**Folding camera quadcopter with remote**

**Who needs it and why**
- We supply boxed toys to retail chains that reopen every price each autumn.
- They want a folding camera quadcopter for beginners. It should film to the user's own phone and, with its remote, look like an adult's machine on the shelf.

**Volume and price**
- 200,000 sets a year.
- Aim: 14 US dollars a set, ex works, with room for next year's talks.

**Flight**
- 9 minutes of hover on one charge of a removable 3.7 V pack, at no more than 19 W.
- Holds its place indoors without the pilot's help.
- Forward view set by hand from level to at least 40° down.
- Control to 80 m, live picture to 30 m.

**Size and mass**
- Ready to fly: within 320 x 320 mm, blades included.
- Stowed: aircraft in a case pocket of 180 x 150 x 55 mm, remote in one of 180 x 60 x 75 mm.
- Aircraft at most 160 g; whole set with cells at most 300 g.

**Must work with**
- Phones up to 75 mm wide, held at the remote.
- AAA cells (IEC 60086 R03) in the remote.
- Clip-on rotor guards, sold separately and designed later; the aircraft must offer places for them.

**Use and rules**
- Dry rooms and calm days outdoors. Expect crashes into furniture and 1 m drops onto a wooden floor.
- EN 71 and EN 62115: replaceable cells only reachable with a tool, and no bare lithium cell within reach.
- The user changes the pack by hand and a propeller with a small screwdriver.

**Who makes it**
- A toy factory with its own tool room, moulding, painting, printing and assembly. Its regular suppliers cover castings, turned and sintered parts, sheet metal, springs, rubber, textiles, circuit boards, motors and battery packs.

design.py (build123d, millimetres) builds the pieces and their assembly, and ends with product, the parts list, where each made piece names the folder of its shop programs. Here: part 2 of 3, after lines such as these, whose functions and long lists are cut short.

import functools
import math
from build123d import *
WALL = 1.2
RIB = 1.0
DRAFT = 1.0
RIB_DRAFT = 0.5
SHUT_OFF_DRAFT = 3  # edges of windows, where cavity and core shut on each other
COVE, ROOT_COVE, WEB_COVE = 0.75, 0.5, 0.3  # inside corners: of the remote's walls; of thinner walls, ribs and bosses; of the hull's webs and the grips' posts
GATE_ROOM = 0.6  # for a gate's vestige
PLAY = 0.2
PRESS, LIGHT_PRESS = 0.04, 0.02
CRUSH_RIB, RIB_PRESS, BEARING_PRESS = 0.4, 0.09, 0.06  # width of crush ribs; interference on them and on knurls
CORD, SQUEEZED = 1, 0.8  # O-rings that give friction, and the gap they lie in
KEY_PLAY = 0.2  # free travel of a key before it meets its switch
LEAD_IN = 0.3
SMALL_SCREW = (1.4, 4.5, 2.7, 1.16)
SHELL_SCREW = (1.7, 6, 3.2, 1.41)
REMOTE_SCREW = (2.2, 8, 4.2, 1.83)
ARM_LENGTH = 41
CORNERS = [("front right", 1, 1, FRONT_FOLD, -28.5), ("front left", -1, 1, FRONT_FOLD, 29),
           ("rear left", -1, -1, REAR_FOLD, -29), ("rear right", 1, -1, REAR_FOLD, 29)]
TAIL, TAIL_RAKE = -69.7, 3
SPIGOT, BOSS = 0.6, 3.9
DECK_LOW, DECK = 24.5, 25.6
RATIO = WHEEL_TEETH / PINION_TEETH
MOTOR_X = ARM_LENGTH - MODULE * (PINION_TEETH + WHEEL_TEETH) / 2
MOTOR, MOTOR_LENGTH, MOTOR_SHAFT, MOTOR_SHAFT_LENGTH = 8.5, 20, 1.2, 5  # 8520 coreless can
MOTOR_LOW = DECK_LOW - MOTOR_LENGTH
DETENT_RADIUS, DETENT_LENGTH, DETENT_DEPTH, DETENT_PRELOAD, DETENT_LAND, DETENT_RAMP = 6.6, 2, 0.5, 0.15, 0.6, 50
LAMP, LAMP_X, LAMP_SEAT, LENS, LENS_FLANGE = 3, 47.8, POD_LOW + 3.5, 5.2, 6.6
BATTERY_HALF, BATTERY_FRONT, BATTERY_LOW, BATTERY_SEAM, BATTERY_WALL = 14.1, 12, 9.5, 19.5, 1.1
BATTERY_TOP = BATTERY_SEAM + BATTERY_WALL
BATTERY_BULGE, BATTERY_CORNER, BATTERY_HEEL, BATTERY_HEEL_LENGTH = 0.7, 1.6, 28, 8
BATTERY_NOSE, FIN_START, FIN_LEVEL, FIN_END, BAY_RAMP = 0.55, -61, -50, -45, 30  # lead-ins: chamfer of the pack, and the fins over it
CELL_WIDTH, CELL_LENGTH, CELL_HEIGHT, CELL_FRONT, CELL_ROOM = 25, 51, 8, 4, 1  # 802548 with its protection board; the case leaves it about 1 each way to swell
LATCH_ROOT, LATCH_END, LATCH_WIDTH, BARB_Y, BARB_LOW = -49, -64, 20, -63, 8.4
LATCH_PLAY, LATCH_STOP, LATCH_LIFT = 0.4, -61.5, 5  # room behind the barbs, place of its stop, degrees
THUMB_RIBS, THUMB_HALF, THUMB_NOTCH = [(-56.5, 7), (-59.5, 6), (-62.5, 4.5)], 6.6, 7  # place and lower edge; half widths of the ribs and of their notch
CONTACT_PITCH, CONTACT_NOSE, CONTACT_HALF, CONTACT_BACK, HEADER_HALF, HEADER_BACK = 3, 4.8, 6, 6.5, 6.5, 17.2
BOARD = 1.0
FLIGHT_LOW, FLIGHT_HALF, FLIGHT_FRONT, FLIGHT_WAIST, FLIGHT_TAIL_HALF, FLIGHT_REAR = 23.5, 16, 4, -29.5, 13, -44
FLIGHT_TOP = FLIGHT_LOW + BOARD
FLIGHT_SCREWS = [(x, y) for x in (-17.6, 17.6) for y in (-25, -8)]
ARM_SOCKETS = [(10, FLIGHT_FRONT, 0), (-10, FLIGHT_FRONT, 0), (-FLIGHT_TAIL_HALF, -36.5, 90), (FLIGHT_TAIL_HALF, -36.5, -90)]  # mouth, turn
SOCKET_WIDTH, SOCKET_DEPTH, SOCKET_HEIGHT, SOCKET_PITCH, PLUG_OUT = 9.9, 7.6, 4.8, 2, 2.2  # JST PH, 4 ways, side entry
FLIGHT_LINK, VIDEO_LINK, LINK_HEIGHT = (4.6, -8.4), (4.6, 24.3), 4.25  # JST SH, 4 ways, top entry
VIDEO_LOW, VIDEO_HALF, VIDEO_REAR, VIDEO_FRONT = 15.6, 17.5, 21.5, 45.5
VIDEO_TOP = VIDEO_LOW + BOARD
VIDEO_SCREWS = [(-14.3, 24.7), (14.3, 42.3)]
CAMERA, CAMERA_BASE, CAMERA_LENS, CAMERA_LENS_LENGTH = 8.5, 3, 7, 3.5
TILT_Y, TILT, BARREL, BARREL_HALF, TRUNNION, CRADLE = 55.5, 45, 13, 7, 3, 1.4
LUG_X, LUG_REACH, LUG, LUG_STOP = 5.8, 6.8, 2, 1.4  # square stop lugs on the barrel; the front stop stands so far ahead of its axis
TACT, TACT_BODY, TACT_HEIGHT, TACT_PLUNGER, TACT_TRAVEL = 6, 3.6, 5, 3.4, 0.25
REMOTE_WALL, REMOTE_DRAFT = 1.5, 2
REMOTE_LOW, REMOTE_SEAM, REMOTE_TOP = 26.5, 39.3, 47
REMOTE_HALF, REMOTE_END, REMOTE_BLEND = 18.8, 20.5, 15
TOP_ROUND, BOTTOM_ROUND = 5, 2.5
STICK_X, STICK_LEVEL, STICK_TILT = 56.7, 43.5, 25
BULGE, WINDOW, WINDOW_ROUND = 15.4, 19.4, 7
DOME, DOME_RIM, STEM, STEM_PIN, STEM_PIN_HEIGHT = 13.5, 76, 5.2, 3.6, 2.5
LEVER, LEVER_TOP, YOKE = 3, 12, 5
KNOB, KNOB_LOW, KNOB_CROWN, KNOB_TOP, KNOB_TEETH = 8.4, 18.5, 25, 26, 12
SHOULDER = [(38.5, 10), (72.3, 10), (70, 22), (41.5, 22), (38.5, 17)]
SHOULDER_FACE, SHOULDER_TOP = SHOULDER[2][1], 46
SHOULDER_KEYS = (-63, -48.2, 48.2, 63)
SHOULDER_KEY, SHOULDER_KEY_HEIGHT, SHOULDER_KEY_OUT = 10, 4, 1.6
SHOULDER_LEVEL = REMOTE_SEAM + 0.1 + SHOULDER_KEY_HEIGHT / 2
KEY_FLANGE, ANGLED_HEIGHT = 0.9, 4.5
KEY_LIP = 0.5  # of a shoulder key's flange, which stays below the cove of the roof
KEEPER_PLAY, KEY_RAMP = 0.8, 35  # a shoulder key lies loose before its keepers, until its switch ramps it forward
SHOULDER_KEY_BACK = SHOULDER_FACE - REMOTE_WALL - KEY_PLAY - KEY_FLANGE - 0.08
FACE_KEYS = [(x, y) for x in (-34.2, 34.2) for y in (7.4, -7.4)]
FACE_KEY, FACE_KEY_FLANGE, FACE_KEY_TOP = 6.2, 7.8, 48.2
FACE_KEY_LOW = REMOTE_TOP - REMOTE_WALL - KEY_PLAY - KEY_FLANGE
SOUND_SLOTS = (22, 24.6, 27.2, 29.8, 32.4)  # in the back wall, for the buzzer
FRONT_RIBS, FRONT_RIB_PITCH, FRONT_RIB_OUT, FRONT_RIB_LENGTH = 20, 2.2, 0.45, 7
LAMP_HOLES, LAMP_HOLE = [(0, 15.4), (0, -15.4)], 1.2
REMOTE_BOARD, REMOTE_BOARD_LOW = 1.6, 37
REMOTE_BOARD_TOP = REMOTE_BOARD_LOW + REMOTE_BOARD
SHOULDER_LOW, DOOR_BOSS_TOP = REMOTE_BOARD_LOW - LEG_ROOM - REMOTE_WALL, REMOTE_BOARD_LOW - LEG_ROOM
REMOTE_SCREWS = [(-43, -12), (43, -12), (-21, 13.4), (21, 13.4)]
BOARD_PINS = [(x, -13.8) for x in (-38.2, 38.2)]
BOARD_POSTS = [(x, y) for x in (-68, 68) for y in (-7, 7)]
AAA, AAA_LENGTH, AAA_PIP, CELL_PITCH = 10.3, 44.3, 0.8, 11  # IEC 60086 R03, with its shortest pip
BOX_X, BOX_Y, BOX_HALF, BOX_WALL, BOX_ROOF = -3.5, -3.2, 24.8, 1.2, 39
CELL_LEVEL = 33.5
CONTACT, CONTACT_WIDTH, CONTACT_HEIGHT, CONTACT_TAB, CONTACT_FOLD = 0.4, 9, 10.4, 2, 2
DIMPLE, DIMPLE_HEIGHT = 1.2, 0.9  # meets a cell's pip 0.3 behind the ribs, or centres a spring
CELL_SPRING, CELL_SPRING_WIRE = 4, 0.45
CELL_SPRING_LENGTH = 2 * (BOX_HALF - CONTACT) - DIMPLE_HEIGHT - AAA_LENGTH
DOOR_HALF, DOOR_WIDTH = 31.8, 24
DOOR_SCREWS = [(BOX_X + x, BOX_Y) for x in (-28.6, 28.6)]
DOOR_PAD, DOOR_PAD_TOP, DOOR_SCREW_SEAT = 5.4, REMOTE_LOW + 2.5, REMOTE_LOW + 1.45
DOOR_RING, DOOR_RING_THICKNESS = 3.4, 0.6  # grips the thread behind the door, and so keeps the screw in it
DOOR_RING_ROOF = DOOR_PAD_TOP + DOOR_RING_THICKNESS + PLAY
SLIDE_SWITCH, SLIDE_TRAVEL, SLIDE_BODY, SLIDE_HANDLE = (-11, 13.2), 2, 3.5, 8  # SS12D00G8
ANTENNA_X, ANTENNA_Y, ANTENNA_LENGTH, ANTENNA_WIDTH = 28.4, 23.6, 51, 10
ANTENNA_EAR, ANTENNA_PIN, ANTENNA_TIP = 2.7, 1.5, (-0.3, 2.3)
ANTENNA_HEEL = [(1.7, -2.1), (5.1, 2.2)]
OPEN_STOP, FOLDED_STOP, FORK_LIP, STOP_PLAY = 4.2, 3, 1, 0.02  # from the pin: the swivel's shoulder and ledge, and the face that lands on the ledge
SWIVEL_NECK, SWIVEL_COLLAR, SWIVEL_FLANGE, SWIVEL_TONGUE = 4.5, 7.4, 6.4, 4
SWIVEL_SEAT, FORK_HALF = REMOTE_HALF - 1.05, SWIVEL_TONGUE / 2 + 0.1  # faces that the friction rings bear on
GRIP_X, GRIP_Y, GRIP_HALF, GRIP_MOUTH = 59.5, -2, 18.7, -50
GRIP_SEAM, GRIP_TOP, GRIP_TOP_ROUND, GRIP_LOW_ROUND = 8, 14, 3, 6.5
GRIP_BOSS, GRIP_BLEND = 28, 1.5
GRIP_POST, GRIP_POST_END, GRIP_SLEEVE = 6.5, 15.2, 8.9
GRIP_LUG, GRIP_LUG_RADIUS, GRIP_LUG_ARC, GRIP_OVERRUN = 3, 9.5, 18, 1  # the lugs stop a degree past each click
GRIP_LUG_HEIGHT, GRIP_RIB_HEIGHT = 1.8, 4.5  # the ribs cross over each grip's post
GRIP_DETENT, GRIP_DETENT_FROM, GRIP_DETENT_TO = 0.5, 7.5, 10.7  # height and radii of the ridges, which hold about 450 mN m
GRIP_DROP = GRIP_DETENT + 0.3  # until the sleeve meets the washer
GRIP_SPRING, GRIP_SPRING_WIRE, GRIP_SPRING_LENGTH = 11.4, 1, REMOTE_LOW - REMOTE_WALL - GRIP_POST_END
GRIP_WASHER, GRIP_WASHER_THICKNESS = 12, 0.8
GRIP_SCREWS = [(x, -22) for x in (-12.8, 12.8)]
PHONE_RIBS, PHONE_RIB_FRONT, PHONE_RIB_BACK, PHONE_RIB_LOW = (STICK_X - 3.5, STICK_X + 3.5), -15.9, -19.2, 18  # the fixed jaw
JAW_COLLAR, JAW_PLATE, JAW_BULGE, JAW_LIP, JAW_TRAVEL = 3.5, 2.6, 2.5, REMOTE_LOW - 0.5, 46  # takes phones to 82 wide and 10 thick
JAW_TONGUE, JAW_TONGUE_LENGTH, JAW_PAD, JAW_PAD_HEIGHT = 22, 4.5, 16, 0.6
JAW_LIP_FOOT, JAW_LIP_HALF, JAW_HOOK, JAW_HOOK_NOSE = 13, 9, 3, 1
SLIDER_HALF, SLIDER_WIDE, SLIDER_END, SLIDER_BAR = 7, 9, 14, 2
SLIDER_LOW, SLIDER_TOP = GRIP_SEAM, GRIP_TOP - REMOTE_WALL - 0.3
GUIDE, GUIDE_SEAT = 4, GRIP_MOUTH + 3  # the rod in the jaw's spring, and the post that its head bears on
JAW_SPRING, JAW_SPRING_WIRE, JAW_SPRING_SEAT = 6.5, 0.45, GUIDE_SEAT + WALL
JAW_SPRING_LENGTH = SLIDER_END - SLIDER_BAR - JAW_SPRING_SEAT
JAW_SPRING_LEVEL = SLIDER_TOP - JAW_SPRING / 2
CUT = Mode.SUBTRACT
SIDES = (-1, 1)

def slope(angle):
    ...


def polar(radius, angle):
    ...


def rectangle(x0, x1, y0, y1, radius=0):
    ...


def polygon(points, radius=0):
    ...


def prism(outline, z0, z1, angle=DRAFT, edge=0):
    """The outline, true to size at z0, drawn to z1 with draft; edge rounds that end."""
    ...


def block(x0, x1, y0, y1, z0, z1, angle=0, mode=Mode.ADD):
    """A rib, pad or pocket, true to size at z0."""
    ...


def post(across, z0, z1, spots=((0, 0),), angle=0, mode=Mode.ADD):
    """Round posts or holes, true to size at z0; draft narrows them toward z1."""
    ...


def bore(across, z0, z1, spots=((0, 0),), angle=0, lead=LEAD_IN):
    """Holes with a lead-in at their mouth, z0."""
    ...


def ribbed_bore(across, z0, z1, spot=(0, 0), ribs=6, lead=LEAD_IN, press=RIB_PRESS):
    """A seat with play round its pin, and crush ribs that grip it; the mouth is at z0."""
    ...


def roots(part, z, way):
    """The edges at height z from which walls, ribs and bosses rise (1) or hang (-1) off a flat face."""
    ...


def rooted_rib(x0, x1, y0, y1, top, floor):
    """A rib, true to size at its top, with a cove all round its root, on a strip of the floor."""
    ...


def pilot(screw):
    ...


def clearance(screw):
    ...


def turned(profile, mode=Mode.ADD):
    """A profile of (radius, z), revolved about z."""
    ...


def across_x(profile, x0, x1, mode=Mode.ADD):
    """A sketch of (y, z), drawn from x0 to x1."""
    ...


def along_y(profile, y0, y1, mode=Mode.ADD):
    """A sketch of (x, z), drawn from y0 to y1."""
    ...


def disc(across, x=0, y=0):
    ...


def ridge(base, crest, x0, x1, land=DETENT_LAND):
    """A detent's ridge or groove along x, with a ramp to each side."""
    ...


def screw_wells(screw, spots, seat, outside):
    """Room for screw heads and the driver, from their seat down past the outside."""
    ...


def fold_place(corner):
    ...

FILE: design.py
# ================================================================ aircraft: battery, camera and boards
def battery_outline(inset=0, front=BATTERY_FRONT, corner=BATTERY_CORNER):
    half, rear = BATTERY_HALF - inset, TAIL + inset
    with BuildSketch() as outline:
        with BuildLine():
            Polyline((half, rear), (half, front - inset), (-half, front - inset), (-half, rear))
            ThreePointArc((-half, rear), (0, rear - BATTERY_BULGE), (half, rear))
        make_face()
        if corner:
            fillet(outline.vertices(), COVE if inset else corner)
    return outline.sketch


def battery_tray(inset=0):
    """Drafted walls."""
    rake = Vector(0, TAIL_RAKE, BATTERY_LOW - BATTERY_SEAM)
    with BuildPart() as tray:
        add(prism(rectangle(inset - BATTERY_HALF, BATTERY_HALF - inset, TAIL - 2, BATTERY_FRONT - inset), BATTERY_SEAM, BATTERY_LOW + inset, RIB_DRAFT))
        extrude(Pos(0, 0, BATTERY_SEAM) * battery_outline(inset, BATTERY_FRONT + 1, 0), rake.length, dir=rake, mode=Mode.INTERSECT)
        fillet([edge for edge in tray.edges() if edge.bounding_box().size.Z > 1], COVE if inset else BATTERY_CORNER)
    return tray.part


def contact_notch():
    return prism(rectangle(-CONTACT_NOSE - 0.1, CONTACT_NOSE + 0.1, BATTERY_FRONT - 2, BATTERY_FRONT + 1), BATTERY_LOW + BATTERY_WALL, BATTERY_TOP, -SHUT_OFF_DRAFT)


def battery_nose(face, way, start=0):
    """Chamfers the pack's front edge at its underside (1) or top (-1), from x = start outward."""
    run = BATTERY_NOSE / slope(BAY_RAMP)
    for side in SIDES:
        across_x(polygon([(BATTERY_FRONT, face), (BATTERY_FRONT, face + way * BATTERY_NOSE), (BATTERY_FRONT - run, face)]), side * start, side * BATTERY_HALF, CUT)


@functools.cache
def make_battery_case():
    floor, half, rear = BATTERY_LOW + BATTERY_WALL, LATCH_WIDTH / 2, CELL_FRONT + 0.1 - CELL_LENGTH - CELL_ROOM
    with BuildSketch() as slot:
        add(rectangle(-half - 1, half + 1, LATCH_END - 1, LATCH_ROOT))
        add(rectangle(-half, half, LATCH_END, LATCH_ROOT), mode=CUT)
    with BuildPart() as case:
        add(battery_tray())
        add(battery_tray(BATTERY_WALL), mode=CUT)
        fillet(roots(case.part, floor, 1), ROOT_COVE)
        add([contact_notch(), prism(slot.sketch, BATTERY_LOW, floor, 0)], mode=CUT)
        # Seat of the contact block, through the cove
        block(-CONTACT_HALF - 0.1, CONTACT_HALF + 0.1, CONTACT_BACK, BATTERY_FRONT - BATTERY_WALL - 0.1, floor, floor + 1, mode=CUT)
        battery_nose(BATTERY_LOW, 1, THUMB_HALF)
        # Barbs of the latch: a ramp toward the nose, square toward the tail
        for side in SIDES:
            across_x(polygon([(BARB_Y, BATTERY_LOW), (BARB_Y, BARB_LOW), (BARB_Y + 2, BARB_LOW), (BARB_Y + 5, BATTERY_LOW)]), side * (THUMB_NOTCH + 0.6), side * half)
        # Thumb ribs, which stand out of the belly: pressed, they free the barbs, and the deepest draws the pack out
        for y, low in THUMB_RIBS:
            add(prism(rectangle(-THUMB_HALF, THUMB_HALF, y - 0.7, y + 0.7), BATTERY_LOW, low, DRAFT, 0.4))
        # Ribs behind the cell, and between it and the contact block
        block(-9, 9, rear - RIB, rear, floor, floor + 3)
        for side in SIDES:
            block(side * 4, side * 5.2, CELL_FRONT + 0.1, CONTACT_BACK - 0.05, floor, floor + 6, RIB_DRAFT)
    return case.part


def battery_heel(inset=0):
    """The lid's raised end, which closes the aircraft's tail."""
    return prism(battery_outline(inset, front=TAIL + BATTERY_HEEL_LENGTH), BATTERY_SEAM, BATTERY_HEEL - inset, DRAFT, ROOT_COVE if inset else 0.45)


@functools.cache
def make_battery_lid():
    inner = BATTERY_HALF - BATTERY_WALL - 0.1
    with BuildPart() as lid:
        add([prism(battery_outline(), BATTERY_SEAM, BATTERY_TOP), battery_heel()])
        add(battery_heel(BATTERY_WALL), mode=CUT)
        battery_nose(BATTERY_TOP, -1)
        # Rib that stops the latch before it is overstrained
        lift = (LATCH_ROOT - LATCH_STOP) * slope(LATCH_LIFT)
        block(-3, 3, LATCH_STOP, LATCH_STOP + WALL, BATTERY_SEAM, BATTERY_LOW + BATTERY_WALL + lift, RIB_DRAFT)
        # Tongues that locate it while the cement sets
        for side in SIDES:
            for y0, y1 in ((-60, LATCH_ROOT), (CELL_FRONT + 2, BATTERY_FRONT - BATTERY_WALL - 0.5)):
                block(side * inner, side * (inner - WALL), y0, y1, BATTERY_SEAM, BATTERY_SEAM - 1.2, 3)
    return lid.part


def camera_pocket():
    half = CAMERA / 2 + 0.1
    return prism(rectangle(-half, half, -half, half, 1), BARREL / 2 - CAMERA_LENS_LENGTH, -BARREL, -RIB_DRAFT)


def make_camera_holder():
    """Barrel about x that looks along +z, with two trunnions and two square stop lugs; the way behind it is free for the flat cable."""
    with BuildPart() as ends:
        add([prism(rectangle(-BARREL_HALF, BARREL_HALF, -BARREL, BARREL), 0, side * BARREL) for side in SIDES])
    with BuildPart() as holder:
        across_x(disc(BARREL), -BARREL_HALF - 1, BARREL_HALF + 1)
        add(ends.part, mode=Mode.INTERSECT)
        across_x(disc(TRUNNION), -BARREL_HALF - 2.6, BARREL_HALF + 2.6)
        for x in (-LUG_X, LUG_X):
            block(x - LUG / 2, x + LUG / 2, -LUG_REACH, 0, 0, -LUG_REACH, RIB_DRAFT)
        add(camera_pocket(), mode=CUT)
        post(CAMERA_LENS + PLAY, 0, BARREL, angle=-RIB_DRAFT, mode=CUT)
    return holder.part


def flight_outline():
    half = [(FLIGHT_HALF, FLIGHT_FRONT), (FLIGHT_HALF, FLIGHT_WAIST), (FLIGHT_TAIL_HALF, FLIGHT_WAIST), (FLIGHT_TAIL_HALF, FLIGHT_REAR)]
    with BuildSketch() as outline:
        add(polygon([*half, *[(-x, y) for x, y in half[::-1]]]))
        for x, y in FLIGHT_SCREWS:
            add(rectangle(0, x + math.copysign(2.6, x), y - 2.4, y + 2.4))
        fillet(outline.vertices(), 0.8)
    return outline.sketch


def board(outline, thickness, screw, spots):
    with BuildPart() as laminate:
        add(prism(outline, 0, thickness, 0))
        post(clearance(screw), 0, thickness, spots, mode=CUT)
    return laminate.part


def make_flight_board():
    return board(flight_outline(), BOARD, SMALL_SCREW, FLIGHT_SCREWS)


def video_outline():
    return rectangle(-VIDEO_HALF, VIDEO_HALF, VIDEO_REAR, VIDEO_FRONT, 1.5)


def make_video_board():
    return board(video_outline(), BOARD, SMALL_SCREW, VIDEO_SCREWS)


# ================================================================ remote: shells and keys
STICKS = [(side * STICK_X, 0) for side in SIDES]
GRIP_PIVOTS = [(side * GRIP_X, GRIP_Y) for side in SIDES]
CELL_ROWS = [BOX_Y + side * CELL_PITCH / 2 for side in SIDES]
REMOTE_FLOOR = REMOTE_LOW + REMOTE_WALL
REMOTE_SCREW_SEAT = REMOTE_BOARD_LOW - REMOTE_WALL
LUG_SLOT_ROOF = REMOTE_LOW + GRIP_LUG_HEIGHT + PLAY


def remote_outline(inset=0):
    with BuildSketch() as outline:
        Rectangle(2 * STICK_X, 2 * (REMOTE_HALF - inset))
        with Locations(*STICKS):
            Circle(REMOTE_END - inset)
        fillet([v for v in outline.vertices() if abs(v.X) < STICK_X - 1 and abs(v.Y) > 1], REMOTE_BLEND + inset)
    return outline.sketch


def shoulder_outline(side, inset=0):
    with BuildSketch() as outline:
        add(polygon([(side * x, y) for x, y in SHOULDER]))
        if inset:
            offset(amount=-inset, kind=Kind.INTERSECTION)
    return outline.sketch


def remote_body(way, inset=0):
    """The remote above (1) or below (-1) its seam; with inset, the room inside."""
    face, shoulder, edge = (REMOTE_TOP, SHOULDER_TOP, TOP_ROUND) if way > 0 else (REMOTE_LOW, SHOULDER_LOW, BOTTOM_ROUND)
    with BuildPart() as body:
        add(prism(remote_outline(inset), REMOTE_SEAM, face - way * inset, REMOTE_DRAFT, edge - inset))
        for side in SIDES:
            add(prism(shoulder_outline(side, inset), REMOTE_SEAM, shoulder - way * inset, DRAFT, COVE if inset else 0.8))
        if way > 0:
            with Locations(*[(x, y, STICK_LEVEL) for x, y in STICKS]):
                Sphere(BULGE - inset, arc_size1=5, align=None)
    return body.part


def shoulder_windows():
    half = SHOULDER_KEY / 2 + PLAY
    return [prism(rectangle(x - half, x + half, SHOULDER_FACE - REMOTE_WALL - 0.6, SHOULDER_FACE + 1),
                  SHOULDER_LEVEL + SHOULDER_KEY_HEIGHT / 2 + 0.1, REMOTE_SEAM, -SHUT_OFF_DRAFT) for x in SHOULDER_KEYS]


def sound_slots():
    return [prism(rectangle(x - WALL / 2, x + WALL / 2, -REMOTE_HALF - 1, -REMOTE_HALF + REMOTE_WALL + 0.6), REMOTE_SEAM + 2.5, REMOTE_SEAM, -SHUT_OFF_DRAFT) for x in SOUND_SLOTS]


def swivel_seats():
    """Bores for the swivels' necks, with a recess for the friction ring on the inside."""
    with BuildPart() as seats:
        for side in SIDES:
            along_y(disc(SWIVEL_NECK + PLAY, side * ANTENNA_X, REMOTE_SEAM), REMOTE_HALF - 3, REMOTE_HALF + 1)
            along_y(disc(SWIVEL_NECK + 2 * CORD + 0.5, side * ANTENNA_X, REMOTE_SEAM), REMOTE_HALF - 3, SWIVEL_SEAT)
    return seats.part


@functools.cache
def make_remote_top():
    above, pin, keeper = STICK_LEVEL + BULGE, clearance(REMOTE_SCREW) - PLAY, SHOULDER_KEY_BACK - KEEPER_PLAY
    with BuildPart() as room:
        add(remote_body(1, REMOTE_WALL))
        post(4.4, REMOTE_SEAM, REMOTE_TOP, REMOTE_SCREWS, -RIB_DRAFT, CUT)
        # Pins that locate the board, and keepers behind the shoulder keys' flanges
        post(pin, REMOTE_SEAM, REMOTE_TOP, BOARD_PINS, -RIB_DRAFT, CUT)
        for x in (key + side * (SHOULDER_KEY / 2 - 1) for key in SHOULDER_KEYS for side in SIDES):
            block(x - RIB / 2, x + RIB / 2, keeper - 1.6, keeper, REMOTE_SEAM + 0.5, REMOTE_TOP, -RIB_DRAFT, CUT)
    with BuildPart() as shell:
        add(remote_body(1))
        fillet(roots(shell.part, REMOTE_TOP, 1), COVE)  # round the bulges' feet
        add([room.part, *shoulder_windows(), *sound_slots(), swivel_seats()], mode=CUT)
        post(4.4, REMOTE_SEAM, REMOTE_BOARD_TOP, REMOTE_SCREWS, RIB_DRAFT)
        bore(pilot(REMOTE_SCREW), REMOTE_BOARD_TOP, REMOTE_TOP - 2.4, REMOTE_SCREWS, RIB_DRAFT)
        post(pin, REMOTE_SEAM, REMOTE_BOARD_LOW + 0.6, BOARD_PINS)
        post(pin, REMOTE_BOARD_LOW + 0.6, REMOTE_BOARD_LOW, BOARD_PINS, 35)
        window = prism(rectangle(-WINDOW / 2, WINDOW / 2, -WINDOW / 2, WINDOW / 2, WINDOW_ROUND), REMOTE_TOP + 1, above, 0)
        with Locations(*STICKS):
            add(window, mode=CUT)
        bore(FACE_KEY + 2 * PLAY, REMOTE_TOP - REMOTE_WALL, above, FACE_KEYS)
        post(LAMP_HOLE, REMOTE_TOP - 5, above, LAMP_HOLES, mode=CUT)
    return shell.part


def door_outline(grow=0):
    return rectangle(BOX_X - DOOR_HALF - grow, BOX_X + DOOR_HALF + grow, BOX_Y - DOOR_WIDTH / 2 - grow, BOX_Y + DOOR_WIDTH / 2 + grow, 2 + grow)


def battery_box(inset=0):
    """The box for two AAA cells and the frame round its door, from inside the remote."""
    half, wide = BOX_HALF + BOX_WALL - inset, CELL_PITCH + BOX_WALL - inset
    with BuildPart() as box:
        block(BOX_X - half, BOX_X + half, BOX_Y - wide, BOX_Y + wide, BOX_ROOF + BOX_WALL - inset, REMOTE_LOW + 1, -RIB_DRAFT)
        add(prism(door_outline(WALL - inset), REMOTE_LOW + 1, REMOTE_FLOOR + BOX_WALL - inset, 0))
    return box.part


def cell_bay():
    """Room for the cells and the door, with slots for the contacts behind ribs at each end."""
    end, rib, half = BOX_HALF - CONTACT - 0.1, 1.15, CONTACT_WIDTH / 2 + 0.1
    with BuildPart() as bay:
        add(prism(door_outline(PLAY), REMOTE_LOW, REMOTE_FLOOR, 0))
        post(DOOR_PAD + PLAY, REMOTE_FLOOR, DOOR_PAD_TOP, DOOR_SCREWS)
        block(BOX_X - end + rib, BOX_X + end - rib, BOX_Y - CELL_PITCH, BOX_Y + CELL_PITCH, BOX_ROOF, REMOTE_FLOOR, -RIB_DRAFT)
        fillet(bay.edges().filter_by(Axis.X).group_by(Axis.Z)[-1], COVE)
        for y in CELL_ROWS:
            block(BOX_X - end, BOX_X + end, y - half + 1, y + half - 1, BOX_ROOF, REMOTE_FLOOR, -RIB_DRAFT)
            block(BOX_X - BOX_HALF, BOX_X - end, y - half, y + half, BOX_ROOF, REMOTE_FLOOR, -RIB_DRAFT)
        block(BOX_X + end - rib, BOX_X + end, CELL_ROWS[0], CELL_ROWS[1], BOX_ROOF, REMOTE_FLOOR, -RIB_DRAFT)
        block(BOX_X + end, BOX_X + BOX_HALF, CELL_ROWS[0] - half, CELL_ROWS[1] + half, BOX_ROOF, REMOTE_FLOOR, -RIB_DRAFT)
    return bay.part


def grip_lugs(middle, arc, width):
    """Two opposite arcs about a grip's pivot."""
    with BuildSketch() as lugs:
        for turn in (0, 180):
            with BuildLine(mode=Mode.PRIVATE) as path:
                CenterArc((0, 0), GRIP_LUG_RADIUS, turn + middle - arc / 2, arc)
            SlotArc(path.wire(), width)
    return lugs.sketch


def lug_slots(side, grow=0):
    """Blind arcs in the floor; their ends stop the grip."""
    arc = 90 + 2 * GRIP_OVERRUN + GRIP_LUG_ARC - 2 * math.degrees(PLAY / GRIP_LUG_RADIUS)
    return (Pos(side * GRIP_X, GRIP_Y) * grip_lugs(90 - side * 45, arc, GRIP_LUG + 2 * (PLAY + grow))).faces()


def grip_brace(side):
    """Hoods over a grip's lug slots, and crossed ribs that tie its post to them, on a disc of the floor."""
    pivot, reach = (side * GRIP_X, GRIP_Y), GRIP_LUG_RADIUS + GRIP_LUG / 2 + PLAY + WALL / 2
    hoods = [prism(hood, LUG_SLOT_ROOF + WALL, REMOTE_FLOOR, -DRAFT) for hood in lug_slots(side, WALL)]
    rib = prism(rectangle(-reach, reach, -RIB / 2, RIB / 2), REMOTE_FLOOR + GRIP_RIB_HEIGHT, REMOTE_FLOOR, -RIB_DRAFT)
    with BuildPart() as brace:
        post(GRIP_BOSS, REMOTE_FLOOR, REMOTE_FLOOR - PLAY, [pivot])
        add(hoods)
        with Locations(*[Location(pivot, turn) for turn in (0, 90)]):
            add(rib)
        fillet(roots(brace.part, REMOTE_FLOOR, 1), WEB_COVE)
    return brace.part


def phone_rib():
    top = REMOTE_LOW + 1
    with BuildPart() as rib:
        block(-0.7, 0.7, PHONE_RIB_BACK, PHONE_RIB_FRONT, top, PHONE_RIB_LOW, RIB_DRAFT)
        across_x(polygon([(PHONE_RIB_BACK, top), (PHONE_RIB_FRONT - 0.9, PHONE_RIB_LOW), (PHONE_RIB_BACK, PHONE_RIB_LOW)]), -1, 1, CUT)
    return rib.part


@functools.cache
def make_remote_bottom():
    below = REMOTE_LOW - 1
    with BuildPart() as room:
        add(remote_body(-1, REMOTE_WALL))
        post(7, REMOTE_BOARD_LOW, below, REMOTE_SCREWS, -DRAFT, CUT)
        for x, y in REMOTE_SCREWS[2:]:
            block(x - 2.5, x + 2.5, BOX_Y + CELL_PITCH, REMOTE_HALF, REMOTE_BOARD_LOW - 1.5, below, -RIB_DRAFT, CUT)
        # Bosses of the door, and posts that bear the board under the sticks
        (left, y), (right, _) = DOOR_SCREWS
        add(prism(rectangle(left - 2, right + 2, y - 2, y + 2, 1.9), DOOR_BOSS_TOP, below, -RIB_DRAFT), mode=CUT)
        post(DOOR_PAD + 2.6, DOOR_PAD_TOP + BOX_WALL, below, DOOR_SCREWS, -RIB_DRAFT, CUT)
        post(2.4, REMOTE_BOARD_LOW, below, BOARD_POSTS, -RIB_DRAFT, CUT)
    with BuildPart() as shell:
        add(remote_body(-1))
        add(room.part, mode=CUT)
        add(battery_box())
        fillet(roots(shell.part, REMOTE_FLOOR + BOX_WALL, 1), ROOT_COVE)
        add([grip_brace(side) for side in SIDES])
        rib = prism(rectangle(-WALL / 2, WALL / 2, REMOTE_HALF - 1, REMOTE_HALF + FRONT_RIB_OUT), REMOTE_SEAM, REMOTE_SEAM - FRONT_RIB_LENGTH)
        with GridLocations(FRONT_RIB_PITCH, 0, FRONT_RIBS, 1):
            add(rib)
        add([cell_bay(), screw_wells(REMOTE_SCREW, REMOTE_SCREWS, REMOTE_SCREW_SEAT, REMOTE_LOW), swivel_seats()], mode=CUT)
        post(clearance(REMOTE_SCREW), REMOTE_SCREW_SEAT, REMOTE_BOARD_LOW, REMOTE_SCREWS, mode=CUT)
        # Posts of the grips, their detent ridges between the lug slots, and the ribs that slope over the phone's edge
        post(GRIP_POST, REMOTE_LOW, GRIP_POST_END + LEAD_IN, GRIP_PIVOTS, RIB_DRAFT)
        fillet(roots(shell.part, REMOTE_LOW, -1), WEB_COVE)
        post(GRIP_POST - 0.2, GRIP_POST_END + LEAD_IN, GRIP_POST_END, GRIP_PIVOTS, 45)
        click, jaw = ridge(REMOTE_LOW, REMOTE_LOW - GRIP_DETENT, GRIP_DETENT_FROM, GRIP_DETENT_TO), phone_rib()
        with Locations(*[Location(spot, turn + side * 45) for side, spot in zip(SIDES, GRIP_PIVOTS) for turn in (90, 270)]):
            add(click)
        with Locations(*[(side * x, 0) for side in SIDES for x in PHONE_RIBS]):
            add(jaw)
        bore(pilot(REMOTE_SCREW), GRIP_POST_END, GRIP_POST_END + 11, GRIP_PIVOTS, RIB_DRAFT)
        post(DOOR_RING + PLAY, DOOR_PAD_TOP, DOOR_RING_ROOF, DOOR_SCREWS, mode=CUT)
        bore(pilot(SHELL_SCREW), DOOR_RING_ROOF, DOOR_BOSS_TOP, DOOR_SCREWS, RIB_DRAFT)
        add([prism(slot, LUG_SLOT_ROOF, REMOTE_LOW, -RIB_DRAFT) for side in SIDES for slot in lug_slots(side)], mode=CUT)
        x, y = SLIDE_SWITCH
        block(x - 2.3, x + 2.3, y - 1.2, y + 1.2, REMOTE_LOW, REMOTE_FLOOR, mode=CUT)
        # Slots for the contacts' tabs
        for side, y in ((side, y) for side in SIDES for y in CELL_ROWS):
            block(BOX_X + side * BOX_HALF, BOX_X + side * (BOX_HALF - 1), y - CONTACT_TAB / 2 - PLAY, y + CONTACT_TAB / 2 + PLAY, BOX_ROOF, BOX_ROOF + BOX_WALL, mode=CUT)
    return shell.part


def make_battery_door():
    with BuildPart() as door:
        add(prism(door_outline(), REMOTE_FLOOR, REMOTE_LOW, 3))
        post(DOOR_PAD, REMOTE_FLOOR, DOOR_PAD_TOP, DOOR_SCREWS)
        post(clearance(SHELL_SCREW), REMOTE_LOW, DOOR_PAD_TOP, DOOR_SCREWS, mode=CUT)
        post(SHELL_SCREW[2] + 0.4, REMOTE_LOW, DOOR_SCREW_SEAT, DOOR_SCREWS, mode=CUT)
        # Ridge between the cells
        block(BOX_X - 18, BOX_X + 18, BOX_Y - WALL / 2, BOX_Y + WALL / 2, REMOTE_FLOOR, REMOTE_FLOOR + 2.2, DRAFT)
    return door.part


def remote_board_outline():
    edge = REMOTE_HALF - REMOTE_WALL - 0.4
    half = [(ANTENNA_X - 3.8, edge), (ANTENNA_X - 3.8, edge - 1.5), (ANTENNA_X + 3.8, edge - 1.5), (ANTENNA_X + 3.8, edge), (42.5, edge), (44, 18.6),
            (67.5, 18.6), (68.5, 13.6), (74.5, 6.5), (74.5, -6.5), (65, -edge)]
    notch, back = BOX_HALF + BOX_WALL + 0.3, BOX_Y + CELL_PITCH + BOX_WALL + 0.6
    return polygon([*half, (BOX_X + notch, -edge), (BOX_X + notch, back), (BOX_X - notch, back), (BOX_X - notch, -edge), *[(-x, y) for x, y in half[::-1]]], 0.6)


def make_remote_board():
    return board(remote_board_outline(), REMOTE_BOARD, REMOTE_SCREW, REMOTE_SCREWS + BOARD_PINS)


def make_stick_dome():
    """Ball shield with the stick's stem, about the stick's pivot."""
    inner, rim = DOME - WALL, 90 - DOME_RIM
    with BuildPart() as dome:
        with BuildSketch(Plane.XZ):
            with BuildLine():
                CenterArc((0, 0), DOME, rim, DOME_RIM)
                low = polar(DOME, rim)
                lip = (math.sqrt(inner ** 2 - low[1] ** 2), low[1])
                Line(low, lip)
                RadiusArc(lip, (0, inner), -inner)
                Line((0, inner), (0, DOME))
            make_face()
        revolve(axis=Axis.Z)
        post(STEM, inner + 0.3, KNOB_LOW, angle=RIB_DRAFT)
        post(STEM_PIN, KNOB_LOW, KNOB_LOW + STEM_PIN_HEIGHT)
        chamfer(dome.faces().sort_by(Axis.Z)[-1].edges(), LEAD_IN)
        post(LEVER + 3, inner + 0.3, 7, angle=DRAFT)
        ribbed_bore(LEVER, 7, LEVER_TOP, ribs=4)
        post(1.6, LEVER_TOP, KNOB_LOW - 1, angle=RIB_DRAFT, mode=CUT)
    return dome.part


def make_stick_knob():
    with BuildPart() as knob:
        post(KNOB, KNOB_CROWN, KNOB_LOW, angle=5)
        tooth = prism(rectangle(KNOB / 2 - 1.3, KNOB / 2 - 0.2, -0.5, 0.5), KNOB_CROWN, KNOB_TOP, 8)
        with PolarLocations(0, KNOB_TEETH):
            add(tooth)
        post(KNOB - 3.6, KNOB_CROWN, KNOB_LOW + 4.2, angle=8, mode=CUT)
        bore(STEM_PIN + 0.1, KNOB_LOW, KNOB_LOW + STEM_PIN_HEIGHT + GATE_ROOM)
    return knob.part

def make_face_key():
    flange, foot_level = FACE_KEY_LOW + KEY_FLANGE, REMOTE_BOARD_TOP + TACT_HEIGHT
    with BuildPart() as key:
        add(prism(disc(FACE_KEY), flange, FACE_KEY_TOP, DRAFT, 0.7))
        post(FACE_KEY_FLANGE, flange, FACE_KEY_LOW)
        post(FACE_KEY - 2.2, FACE_KEY_LOW, FACE_KEY_TOP - 1.4, mode=CUT)
        post(1.8, FACE_KEY_TOP - 1.4, foot_level, angle=DRAFT)
    return key.part


def make_shoulder_key():
    """Lies with its face toward +z and the back of its flange on z = 0."""
    half, high = SHOULDER_KEY / 2, SHOULDER_KEY_HEIGHT / 2
    face = KEY_FLANGE + KEY_PLAY + REMOTE_WALL + SHOULDER_KEY_OUT
    with BuildPart() as key:
        block(-half, half, -high - KEY_LIP, high + KEY_LIP, KEY_FLANGE, 0)
        add(prism(rectangle(-half, half, -high, high, 0.6), KEY_FLANGE, face, RIB_DRAFT, 0.4))
        for side in SIDES:
            # Ramp for the switch's plunger, on both edges, so that the key fits either way up
            foot_of_ramp = high - KEY_FLANGE / slope(KEY_RAMP)
            across_x(polygon([(side * foot_of_ramp, 0), (side * high, KEY_FLANGE), (side * (high + 1), KEY_FLANGE), (side * (high + 1), 0)]), -1.6, 1.6, CUT)
            block(side * 1.2, side * (half - 1.1), -high + 1.1, high - 1.1, 0, face - WALL, DRAFT, CUT)
    return key.part


# ================================================================ remote: antennas and grips
def fork_gap(reach=7):
    """Between the antenna's ears. Open, its roof stops on the swivel's shoulder; folded, its lip stops on the ledge."""
    roof = SWIVEL_TONGUE / 2 + STOP_PLAY
    return prism(polygon([(7, roof), (7, -reach), (-7, -reach), (-7, 7), (-FORK_LIP, 7), (-FORK_LIP, roof)]), -FORK_HALF, FORK_HALF, 0)


def make_antenna():
    """The right-hand dummy antenna about its pin; turned over, it is the left one."""
    step, (inner, outer) = 16, ANTENNA_TIP
    with BuildSketch() as outline:
        add(polygon([*ANTENNA_HEEL, (4.6, step), (4.3, step), (outer, ANTENNA_LENGTH), (inner, ANTENNA_LENGTH),
                     (0.5, step), (0.3, step), (0.6, 5.5), (-2.2, 1.6)]))
        Circle(ANTENNA_EAR + 0.05)
        fillet(outline.vertices().group_by(Axis.Y)[-1], 1)
    with BuildPart() as antenna:
        add([prism(outline.sketch, 0, side * ANTENNA_WIDTH / 2, 3) for side in SIDES])
        across_x(polygon([(ANTENNA_LENGTH - 30, ANTENNA_WIDTH / 2), (ANTENNA_LENGTH, ANTENNA_WIDTH / 2 - 1.5), (ANTENNA_LENGTH, ANTENNA_WIDTH / 2)]), -3, 6, CUT)
        across_x(polygon([(ANTENNA_LENGTH - 30, -ANTENNA_WIDTH / 2), (ANTENNA_LENGTH, 1.5 - ANTENNA_WIDTH / 2), (ANTENNA_LENGTH, -ANTENNA_WIDTH / 2)]), -3, 6, CUT)
        add(fork_gap(), mode=CUT)
        post(ANTENNA_PIN - RIB_PRESS, -ANTENNA_WIDTH, ANTENNA_WIDTH, mode=CUT)
    return antenna.part


def make_antenna_swivel():
    """Turns about y in the remote's front wall and carries the antenna's pin, which stands on the origin; turned over, it is the left one."""
    wall, flange, half = REMOTE_HALF - ANTENNA_Y, SWIVEL_SEAT - SQUEEZED - ANTENNA_Y, SWIVEL_TONGUE / 2
    low, top = -FORK_HALF, FORK_HALF - SQUEEZED
    with BuildPart() as swivel:
        along_y(disc(SWIVEL_COLLAR), wall, wall + 1.6)
        along_y(disc(SWIVEL_NECK), flange, wall)
        along_y(disc(SWIVEL_FLANGE), flange - WALL, flange)
        block(-half, half, wall + 1.6, 0, low, top)
        post(SWIVEL_TONGUE, low, top)
        # The antenna's stops: a shoulder that fills its heel between the ears, and a ledge on the collar
        add(prism(polygon([(0, 0), *ANTENNA_HEEL, (0, ANTENNA_HEEL[1][1])]) & rectangle(0, OPEN_STOP, wall, half), low, top, 0))
        block(-FOLDED_STOP, 0, wall + 1.6, -FORK_LIP - STOP_PLAY, low, top)
        post(ANTENNA_PIN + 0.1, low, top, mode=CUT)
    return swivel.part


def grip_body(way, inset=0):
    """A grip above (1) or below (-1) its seam, about its pivot; with inset, the room inside."""
    face, edge = (GRIP_TOP, GRIP_TOP_ROUND) if way > 0 else (0, GRIP_LOW_ROUND)
    half = GRIP_HALF - inset
    with BuildSketch() as outline:
        with BuildLine():
            Polyline((half, 0), (half, GRIP_MOUTH - 15), (-half, GRIP_MOUTH - 15), (-half, 0))
            ThreePointArc((-half, 0), (0, half), (half, 0))
        make_face()
    with BuildPart() as body:
        add(prism(outline.sketch, GRIP_SEAM, face - way * inset, REMOTE_DRAFT, edge - inset))
        if way > 0:
            add(prism(disc(GRIP_BOSS - 2 * inset), GRIP_TOP - 2, REMOTE_LOW - inset, 4, 2 - inset))
            if not inset:
                fillet(body.faces().filter_by(Axis.Z).sort_by(Axis.Z)[1].inner_wires().edges(), GRIP_BLEND)
        split(bisect_by=Plane((0, GRIP_MOUTH + (inset if way < 0 else 0), GRIP_SEAM), z_dir=(0, 1, -way * slope(RIB_DRAFT))))
    return body.part


def tongue_outline(grow=0):
    half, end = JAW_TONGUE / 2 + grow, GRIP_MOUTH + JAW_TONGUE_LENGTH + grow
    with BuildSketch() as outline:
        add(rectangle(-half, half, GRIP_MOUTH - 1, end))
        fillet(outline.vertices().group_by(Axis.Y)[-1], JAW_TONGUE_LENGTH + grow)
    return outline.sketch


GRIP_SCREW_SEAT = GRIP_SEAM - SPIGOT - WALL


@functools.cache
def make_grip():
    with BuildPart() as grip:
        add(grip_body(1))
        add([grip_body(1, REMOTE_WALL), prism(tongue_outline(PLAY), SLIDER_TOP - 1, GRIP_TOP, 0)], mode=CUT)
        # Sleeve on the post, detent grooves for open and folded, stop lugs and bosses for the cover
        post(GRIP_SLEEVE, REMOTE_LOW - 1, GRIP_POST_END + GRIP_DROP, angle=RIB_DRAFT)
        bore(GRIP_POST + PLAY, REMOTE_LOW, GRIP_TOP, angle=RIB_DRAFT)
        groove = ridge(REMOTE_LOW, REMOTE_LOW - GRIP_DETENT - 0.1, GRIP_DETENT_FROM - 0.3, GRIP_BOSS / 2, DETENT_LAND - 0.2 / slope(DETENT_RAMP))
        with PolarLocations(0, 4, 45):
            add(groove, mode=CUT)
        add(prism(grip_lugs(90, GRIP_LUG_ARC, GRIP_LUG), REMOTE_LOW, REMOTE_LOW + GRIP_LUG_HEIGHT, 0))
        post(BOSS, GRIP_SEAM, GRIP_TOP - 1, GRIP_SCREWS, -RIB_DRAFT)
        post(BOSS, GRIP_SEAM, GRIP_SEAM - SPIGOT, GRIP_SCREWS, 10)
        bore(pilot(SHELL_SCREW), GRIP_SEAM - SPIGOT, GRIP_TOP - 1.1, GRIP_SCREWS, RIB_DRAFT)
    return grip.part


@functools.cache
def make_grip_cover():
    guide, wall = SLIDER_WIDE + PLAY, GRIP_MOUTH + REMOTE_WALL
    with BuildPart() as room:
        add(grip_body(-1, REMOTE_WALL))
        fillet(room.faces().sort_by(Axis.Y)[0].edges().sort_by(Axis.Z)[:-1], COVE)
        post(6, GRIP_SEAM, -1, GRIP_SCREWS, -DRAFT, CUT)
        fillet([edge for x, y in GRIP_SCREWS for edge in room.edges() if (edge.center() - Vector(x, y, REMOTE_WALL)).length < 4], ROOT_COVE)
    with BuildPart() as cover:
        add(grip_body(-1))
        add(room.part, mode=CUT)
        # Rails under the slider and under the spring
        for x, top in ((-5, SLIDER_LOW), (0, JAW_SPRING_LEVEL - JAW_SPRING / 2 - 0.3), (5, SLIDER_LOW)):
            add(rooted_rib(x - RIB / 2, x + RIB / 2, wall - 0.5, SLIDER_END - 2, top, REMOTE_WALL))
        for side in SIDES:
            # Guides of the slider, and the posts beside the mouth that end its travel
            add(rooted_rib(side * (guide + 0.05), side * (guide + 1.1), wall - 0.5, SLIDER_END - 4, SLIDER_TOP - 1, REMOTE_WALL))
            block(side * (SLIDER_HALF + PLAY), side * 14, GRIP_MOUTH + 0.1, wall, GRIP_SEAM, SLIDER_TOP - 0.1, RIB_DRAFT)
        # Post that takes the spring guide's head off the jaw's shoulders, by its chamfer
        block(-GUIDE / 2, GUIDE / 2, GRIP_MOUTH + 0.7, GUIDE_SEAT - 0.03, SLIDER_TOP - 0.1, 1, -RIB_DRAFT)
        across_x(polygon([(GUIDE_SEAT, SLIDER_TOP - 1.6), (GUIDE_SEAT, SLIDER_TOP), (GUIDE_SEAT - 1, SLIDER_TOP)]), -GUIDE, GUIDE, CUT)
        add(screw_wells(SHELL_SCREW, GRIP_SCREWS, GRIP_SCREW_SEAT, 0), mode=CUT)
        post(BOSS + PLAY, GRIP_SEAM, GRIP_SEAM - SPIGOT, GRIP_SCREWS, 10, CUT)
        post(BOSS + PLAY, GRIP_SEAM, GRIP_TOP, GRIP_SCREWS, -DRAFT, CUT)
        post(clearance(SHELL_SCREW), GRIP_SCREW_SEAT, GRIP_SEAM, GRIP_SCREWS, mode=CUT)
    return cover.part


def jaw_outline(inset=0, half=GRIP_HALF + 0.4, front=GRIP_MOUTH - JAW_COLLAR):
    back = GRIP_MOUTH - JAW_COLLAR - JAW_PLATE + inset
    sag = JAW_BULGE * (half / GRIP_HALF) ** 2
    with BuildSketch() as outline:
        with BuildLine():
            corner = back - JAW_BULGE + sag
            Polyline((half, corner), (half, front), (-half, front), (-half, corner))
            ThreePointArc((-half, corner), (0, back - JAW_BULGE), (half, corner))
        make_face()
    return outline.sketch


def jaw_pockets():
    """Core the jaw's head and its lip from below."""
    with BuildPart() as pockets:
        add(prism(jaw_outline(1.6, 15, GRIP_MOUTH - 1.6), SLIDER_TOP, -1, -RIB_DRAFT))
        add(prism(jaw_outline(1.7, JAW_LIP_HALF - 1.2, GRIP_MOUTH - JAW_COLLAR - 1.6), JAW_LIP - 1.6, SLIDER_TOP - 0.5, -RIB_DRAFT))
        block(-RIB / 2, RIB / 2, GRIP_MOUTH - 12, GRIP_MOUTH, -2, JAW_LIP, -RIB_DRAFT, CUT)
    return pockets.part


def jaw_section(grow=0):
    with BuildSketch() as section:
        add(rectangle(-GRIP_HALF - grow, GRIP_HALF + grow, 0, GRIP_TOP + grow))
        fillet(section.vertices().group_by(Axis.Y)[0], GRIP_LOW_ROUND + 1.4)
        fillet(section.vertices().group_by(Axis.Y)[-1], GRIP_TOP_ROUND + 1)
        if grow:
            add(polygon([(-JAW_LIP_FOOT, GRIP_TOP), (JAW_LIP_FOOT, GRIP_TOP), (JAW_LIP_HALF, JAW_LIP), (-JAW_LIP_HALF, JAW_LIP)]))
    return section.sketch


def jaw_hook():
    """Overhangs the phone; its underside slopes at 60 degrees and presses the phone onto the pad."""
    root, nose, low = GRIP_MOUTH - JAW_COLLAR - 0.5, GRIP_MOUTH - JAW_COLLAR + JAW_HOOK, JAW_LIP - JAW_HOOK_NOSE
    with BuildPart() as hook:
        across_x(polygon([(root, JAW_LIP), (root, low - (nose - root) * slope(60)), (nose, low), (nose, JAW_LIP)]), -JAW_LIP_HALF, JAW_LIP_HALF)
        fillet(hook.edges().filter_by(Axis.X).group_by(Axis.Y)[-1], 0.4)
    return hook.part


def guide_notch():
    """In the slider's end bar, open downward."""
    half = GUIDE / 2 + 0.15
    with BuildPart() as notch:
        add(prism(rectangle(-half, half, SLIDER_END - SLIDER_BAR - 0.5, SLIDER_END + 0.5), JAW_SPRING_LEVEL + half, JAW_SPRING_LEVEL - JAW_SPRING, -SHUT_OFF_DRAFT))
        fillet(notch.edges().filter_by(Axis.Y).group_by(Axis.Z)[-1], half - 0.3)
    return notch.part


@functools.cache
def make_phone_jaw():
    plate, stop, window = GRIP_MOUTH - JAW_COLLAR, GRIP_MOUTH + REMOTE_WALL + JAW_TRAVEL, JAW_SPRING / 2 + 0.3
    half = [(SLIDER_HALF, GRIP_MOUTH - 1), (SLIDER_HALF, stop), (SLIDER_WIDE, stop), (SLIDER_WIDE, SLIDER_END - 1.5), (SLIDER_WIDE - 1.5, SLIDER_END)]
    heads = []
    for outline, grow in ((rectangle(-GRIP_HALF - 1, GRIP_HALF + 1, plate - 1, GRIP_MOUTH), 0), (jaw_outline(half=GRIP_HALF + 1), 0.4)):
        with BuildPart() as head:
            add([prism(outline, GRIP_SEAM, z, RIB_DRAFT) for z in (-1, JAW_LIP + 1)])
            along_y(jaw_section(grow), GRIP_MOUTH + 1, GRIP_MOUTH - 12, Mode.INTERSECT)
        heads.append(head.part)
    with BuildPart() as jaw:
        add([*heads, jaw_hook()])
        # Slider. Its window holds the spring on its guide, between the end bar and two shoulders, until the cover is on
        add(prism(polygon([*half, *[(-x, y) for x, y in half[::-1]]]), SLIDER_LOW, SLIDER_TOP, RIB_DRAFT))
        block(-window - 0.6, window + 0.6, SLIDER_END - SLIDER_BAR + 0.04, SLIDER_END, SLIDER_LOW, JAW_SPRING_LEVEL - JAW_SPRING / 2, RIB_DRAFT)
        block(-window, window, GUIDE_SEAT - 0.3, SLIDER_END - SLIDER_BAR, SLIDER_TOP, SLIDER_LOW, -RIB_DRAFT, CUT)
        block(-GUIDE / 2 - 0.3, GUIDE / 2 + 0.3, GRIP_MOUTH + 0.1, GUIDE_SEAT, SLIDER_TOP, SLIDER_LOW, -RIB_DRAFT, CUT)
        add(prism(tongue_outline(), SLIDER_TOP, GRIP_TOP, 0))
        pad = rectangle(-JAW_PAD / 2, JAW_PAD / 2, plate - 4, GRIP_MOUTH + 2.6, 3.6) & rectangle(-JAW_PAD, JAW_PAD, plate - 1, 0)
        add(prism(pad, GRIP_TOP, GRIP_TOP + JAW_PAD_HEIGHT, 10))
        add([jaw_pockets(), guide_notch()], mode=CUT)
    return jaw.part


def make_spring_guide():
    """Lies along y, with the back of its head on the origin."""
    with BuildPart() as guide:
        along_y(disc(GUIDE), 0, SLIDER_END + 0.5 - GUIDE_SEAT)
        chamfer(guide.faces().sort_by(Axis.Y)[-1].edges(), 0.5)
        along_y(disc(JAW_SPRING), 0, WALL)
    return guide.part


def coil(outer, wire, length):
    with BuildPart() as spring:
        post(outer, 0, length)
        post(outer - 2 * wire, 0, length, mode=CUT)
    return spring.part


def make_jaw_spring():
    return coil(JAW_SPRING, JAW_SPRING_WIRE, JAW_SPRING_LENGTH)


def make_grip_spring():
    return coil(GRIP_SPRING, GRIP_SPRING_WIRE, GRIP_SPRING_LENGTH)


def make_cell_spring():
    return coil(CELL_SPRING, CELL_SPRING_WIRE, CELL_SPRING_LENGTH)


def ring(outer, inner, height):
    with BuildPart() as washer:
        post(outer, 0, height)
        post(inner, 0, height, mode=CUT)
    return washer.part


def make_grip_washer():
    return ring(GRIP_WASHER, clearance(REMOTE_SCREW), GRIP_WASHER_THICKNESS)


# A contact has a dimple on the axis of each of its cells, at these x, and over each a tab that goes through the roof of the box
TERMINAL, LINK = (0,), (-CELL_PITCH / 2, CELL_PITCH / 2)
TAB_BEND = BOX_ROOF + BOX_WALL - CONTACT - CELL_LEVEL
TAB_TIP = TAB_BEND + math.pi / 2 * 1.5 * CONTACT + CONTACT_FOLD


def contact_corners(cells, tip=TAB_TIP, tip_round=0.6):
    """Outline of the blank, as (x, y, corner radius); the tabs point to +y."""
    half, low, high, tab = cells[-1] + CONTACT_WIDTH / 2, BOX_ROOF - CONTACT_HEIGHT - CELL_LEVEL, BOX_ROOF - CELL_LEVEL, CONTACT_TAB / 2
    tabs = [corner for x in cells[::-1] for corner in ((x + tab, high, 0.2), (x + tab, tip, tip_round), (x - tab, tip, tip_round), (x - tab, high, 0.2))]
    return [(half, low, 0.8), (half, high, 0.8), *tabs, (-half, high, 0.8), (-half, low, 0.8)]


def folded_tab():
    """From its bend on: it lies on the roof, toward +z."""
    with BuildSketch() as bend:
        Circle(2 * CONTACT)
        Circle(CONTACT, mode=CUT)
        add(rectangle(0, 1, -1, 0), mode=Mode.INTERSECT)
        add(rectangle(CONTACT, 2 * CONTACT, 0, CONTACT_FOLD))
    with BuildPart() as tab:
        across_x(Pos(TAB_BEND, 2 * CONTACT) * bend.sketch, -CONTACT_TAB / 2, CONTACT_TAB / 2)
        fillet(tab.edges().filter_by(Axis.Y).group_by(Axis.Z)[-1], 0.6)
    return tab.part


def contact(cells, folded=True):
    """The cells lie toward +z. The tabs are folded over after fitting."""
    corners, spots = contact_corners(cells, TAB_BEND, 0) if folded else contact_corners(cells), [(x, 0) for x in cells]
    with BuildPart() as plate:
        with BuildSketch() as outline:
            add(polygon([corner[:2] for corner in corners]))
            for x, y, radius in corners:
                if radius:
                    fillet(outline.vertices().sort_by_distance((x, y, 0))[0], radius)
        extrude(amount=CONTACT)
        for z, mode in ((CONTACT, Mode.ADD), (0, CUT)):
            post(DIMPLE + 2 * DIMPLE_HEIGHT, z, z + DIMPLE_HEIGHT, spots, 45, mode)
        if folded:
            tab = folded_tab()
            with Locations(*spots):
                add(tab)
    return plate.part


def make_cell_terminal():
    return contact(TERMINAL)


def make_cell_link():
    return contact(LINK)


# ================================================================ bought parts
def tapping_screw(screw):
    thread, length, head, height = screw
    with BuildPart() as part:
        turned([(0, -length), (0.1 * thread, -length), (thread / 2, 0.8 * thread - length), (thread / 2, 0), (head / 2, 0),
                (head / 2, 0.58 * height), (0.35 * head, height), (0, height)])
        for x, y in ((0.27 * head, 0.06 * head), (0.06 * head, 0.27 * head)):
            block(-x, x, -y, y, 0.45 * height, height, mode=CUT)
    return part.part


def o_ring(inside):
    with BuildPart() as torus:
        Torus((inside + CORD) / 2, CORD / 2)
    return torus.part


def make_motor_can():
    with BuildPart() as can:
        post(MOTOR, MOTOR_LOW, DECK_LOW)
        chamfer(can.edges().filter_by(GeomType.CIRCLE), 0.3)
        post(MOTOR_SHAFT + 0.05, MOTOR_LOW + 2, DECK_LOW, mode=CUT)
    return can.part


def make_motor_rotor():
    with BuildPart() as rotor:
        post(MOTOR_SHAFT, MOTOR_LOW + 2, DECK_LOW + MOTOR_SHAFT_LENGTH)
        chamfer(rotor.faces().sort_by(Axis.Z)[-1].edges(), 0.15)
    return rotor.part


def make_lamp():
    """3 mm LED."""
    with BuildPart() as lamp:
        post(3.8, 0, 1)
        add(prism(disc(LAMP), 1, 5.1, 0, 1.45))
        block(-0.25, 0.25, -1.5, 1.5, 0, -4)
    return lamp.part


def make_pouch_cell():
    with BuildPart() as cell:
        along_y(rectangle(-CELL_WIDTH / 2, CELL_WIDTH / 2, 0, CELL_HEIGHT, 2), CELL_FRONT - CELL_LENGTH, CELL_FRONT)
    return cell.part


def blades(grow, y0, y1, mode):
    for k in (-1, 0, 1):
        block(k * CONTACT_PITCH - 0.3 - grow, k * CONTACT_PITCH + 0.3 + grow, y0, y1, 12.5 - grow, 16.5 + grow, mode=mode)


def make_battery_contacts():
    with BuildPart() as socket:
        floor = BATTERY_LOW + BATTERY_WALL
        block(-CONTACT_HALF, CONTACT_HALF, CONTACT_BACK, BATTERY_FRONT - BATTERY_WALL - 0.15, floor, BATTERY_SEAM - 0.1)
        block(-CONTACT_NOSE, CONTACT_NOSE, CONTACT_BACK, BATTERY_FRONT - 0.1, floor, BATTERY_SEAM - 0.1)
        blades(0.05, BATTERY_FRONT - 4.6, BATTERY_FRONT, CUT)
    return socket.part


def make_battery_header():
    with BuildPart() as header:
        block(-HEADER_HALF, HEADER_HALF, BATTERY_FRONT + 1.2, HEADER_BACK, BATTERY_LOW, BATTERY_TOP + 0.1)
        block(-CONTACT_NOSE, CONTACT_NOSE, BATTERY_FRONT + 0.1, HEADER_BACK, BATTERY_LOW, BATTERY_TOP + 0.1)
        blades(0, BATTERY_FRONT - 4.3, HEADER_BACK, Mode.ADD)
    return header.part


def camera_module(across, base, lens, length):
    """The lens stands on z = 0 and looks up."""
    with BuildPart() as module:
        add(prism(rectangle(-across / 2, across / 2, -across / 2, across / 2, 1), 0, -base, 0))
        post(lens, 0, length)
        post(lens - 2.6, length, length - 0.8, angle=55, mode=CUT)
    return module.part


def make_arm_socket():
    """Its mouth lies on y = 0 and faces +y; the slot in its roof keys the plug."""
    with BuildPart() as socket:
        block(-SOCKET_WIDTH / 2, SOCKET_WIDTH / 2, -SOCKET_DEPTH, 0, 0, SOCKET_HEIGHT)
        block(-4.4, 4.4, -4.6, 0, 0.6, 4.1, mode=CUT)
        block(-2.6, 2.6, -3.6, 0, 4.1, SOCKET_HEIGHT, mode=CUT)
    return socket.part


def make_arm_plug():
    with BuildPart() as plug:
        block(-4.4 - LIGHT_PRESS, 4.4 + LIGHT_PRESS, -4.6, PLUG_OUT, 0.6, 4.1)
        block(-4.9, 4.9, PLUG_OUT - 0.8, PLUG_OUT, 0.3, 4.6)
        block(-2.5, 2.5, -3.5, PLUG_OUT, 4.1, 4.6)
    return plug.part


def make_link_socket():
    with BuildPart() as socket:
        block(-3, 3, -1.45, 1.45, 0, LINK_HEIGHT)
        block(-2.5, 2.5, -1, 0.9, 1, LINK_HEIGHT, mode=CUT)
    return socket.part


def make_link_plug():
    with BuildPart() as plug:
        block(-2.5 - LIGHT_PRESS, 2.5 + LIGHT_PRESS, -1, 0.9, 1, LINK_HEIGHT + 0.3)
        block(-3.3, 3.3, -1.4, 1.4, LINK_HEIGHT + 0.3, LINK_HEIGHT + 1.3)
    return plug.part


def tact_switch(across, body, plunger):
    with BuildPart() as switch:
        block(-across / 2, across / 2, -across / 2, across / 2, 0, body)
        post(plunger + 0.1, body - 1.5 - TACT_TRAVEL, body, mode=CUT)
    return switch.part


def tact_plunger(body, plunger, height):
    with BuildPart() as button:
        post(plunger, body - 1.5, height)
    return button.part


def make_angled_switch():
    """4.5 mm side-push switch on its bracket; it acts along z, and its foot is toward -y."""
    with BuildPart() as switch:
        add(tact_switch(4.5, 3.3, 2.4))
        block(-2.25, 2.25, REMOTE_BOARD_TOP - SHOULDER_LEVEL, -2.25, 0, 3.3)
    return switch.part


def make_slide_switch():
    with BuildPart() as switch:
        block(-4.25, 4.25, -1.85, 1.85, 0, -SLIDE_BODY)
        block(-0.75 - SLIDE_TRAVEL / 2, 0.75 + SLIDE_TRAVEL / 2, -0.8, 0.8, -1, -SLIDE_BODY, mode=CUT)
    return switch.part


def make_slide_knob():
    with BuildPart() as knob:
        block(-0.75, 0.75, -0.75, 0.75, -1, -SLIDE_BODY - SLIDE_HANDLE)
    return knob.part


def make_stick_unit():
    """Gimbal frame with its two potentiometers, about the pivot."""
    low, top = REMOTE_BOARD_TOP - STICK_LEVEL, 3.4
    gate = LEVER / 2 / math.cos(math.radians(STICK_TILT)) + top * slope(STICK_TILT)
    with BuildPart() as unit:
        block(-6.5, 6.5, -6.5, 6.5, low, top)
        block(-9, -6.5, -4.5, 4.5, low, 3)
        block(-4.5, 4.5, 6.5, 9, low, 3)
        block(-gate, gate, -gate, gate, -3.5, top, mode=CUT)
        across_x(disc(YOKE + 0.05), -6, 6, CUT)
    return unit.part


def make_stick_yoke():
    with BuildPart() as yoke:
        across_x(disc(YOKE), -5.95, 5.95)
        block(-3.5, 3.5, -LEVER / 2 - 0.03, LEVER / 2 + 0.03, -YOKE, YOKE, mode=CUT)
        along_y(disc(1.25), -YOKE, YOKE, CUT)
    return yoke.part


def make_stick_lever():
    with BuildPart() as lever:
        post(LEVER, -1.2, LEVER_TOP)
        along_y(disc(1.2), -2.4, 2.4)
    return lever.part


def make_aaa_cell():
    shoulder = AAA_LENGTH - AAA_PIP
    with BuildPart() as cell:
        turned([(0, 0), (4.75, 0), (AAA / 2, 0.5), (AAA / 2, shoulder - 0.5), (4.75, shoulder), (1.85, shoulder), (1.85, AAA_LENGTH), (0, AAA_LENGTH)])
    return cell.part


def make_antenna_pin():
    with BuildPart() as pin:
        post(ANTENNA_PIN, 0, ANTENNA_WIDTH)
        chamfer(pin.edges().filter_by(GeomType.CIRCLE), 0.15)
    return pin.part


# ================================================================ assembly
if __name__ == "__main__":
    folds = [fold_place(c) for c in CORNERS]
    rotors = [Location((fold * Pos(ARM_LENGTH, 0)).position, (0, 0, c[4])) for fold, c in zip(folds, CORNERS)]
    motors = [fold * Location((MOTOR_X, 0), (fold.orientation.Z - c[4]) * RATIO) for fold, c in zip(folds, CORNERS)]
    over, forward, rightward, leftward = Rot(180, 0, 0), Rot(-90, 0, 0), Rot(0, 90, 0), Rot(0, -90, 0)
    sockets = [Location((x, y, FLIGHT_TOP), (0, 0, turn)) for x, y, turn in ARM_SOCKETS]
    links = [Pos(*FLIGHT_LINK, FLIGHT_TOP), Pos(*VIDEO_LINK, VIDEO_TOP)]
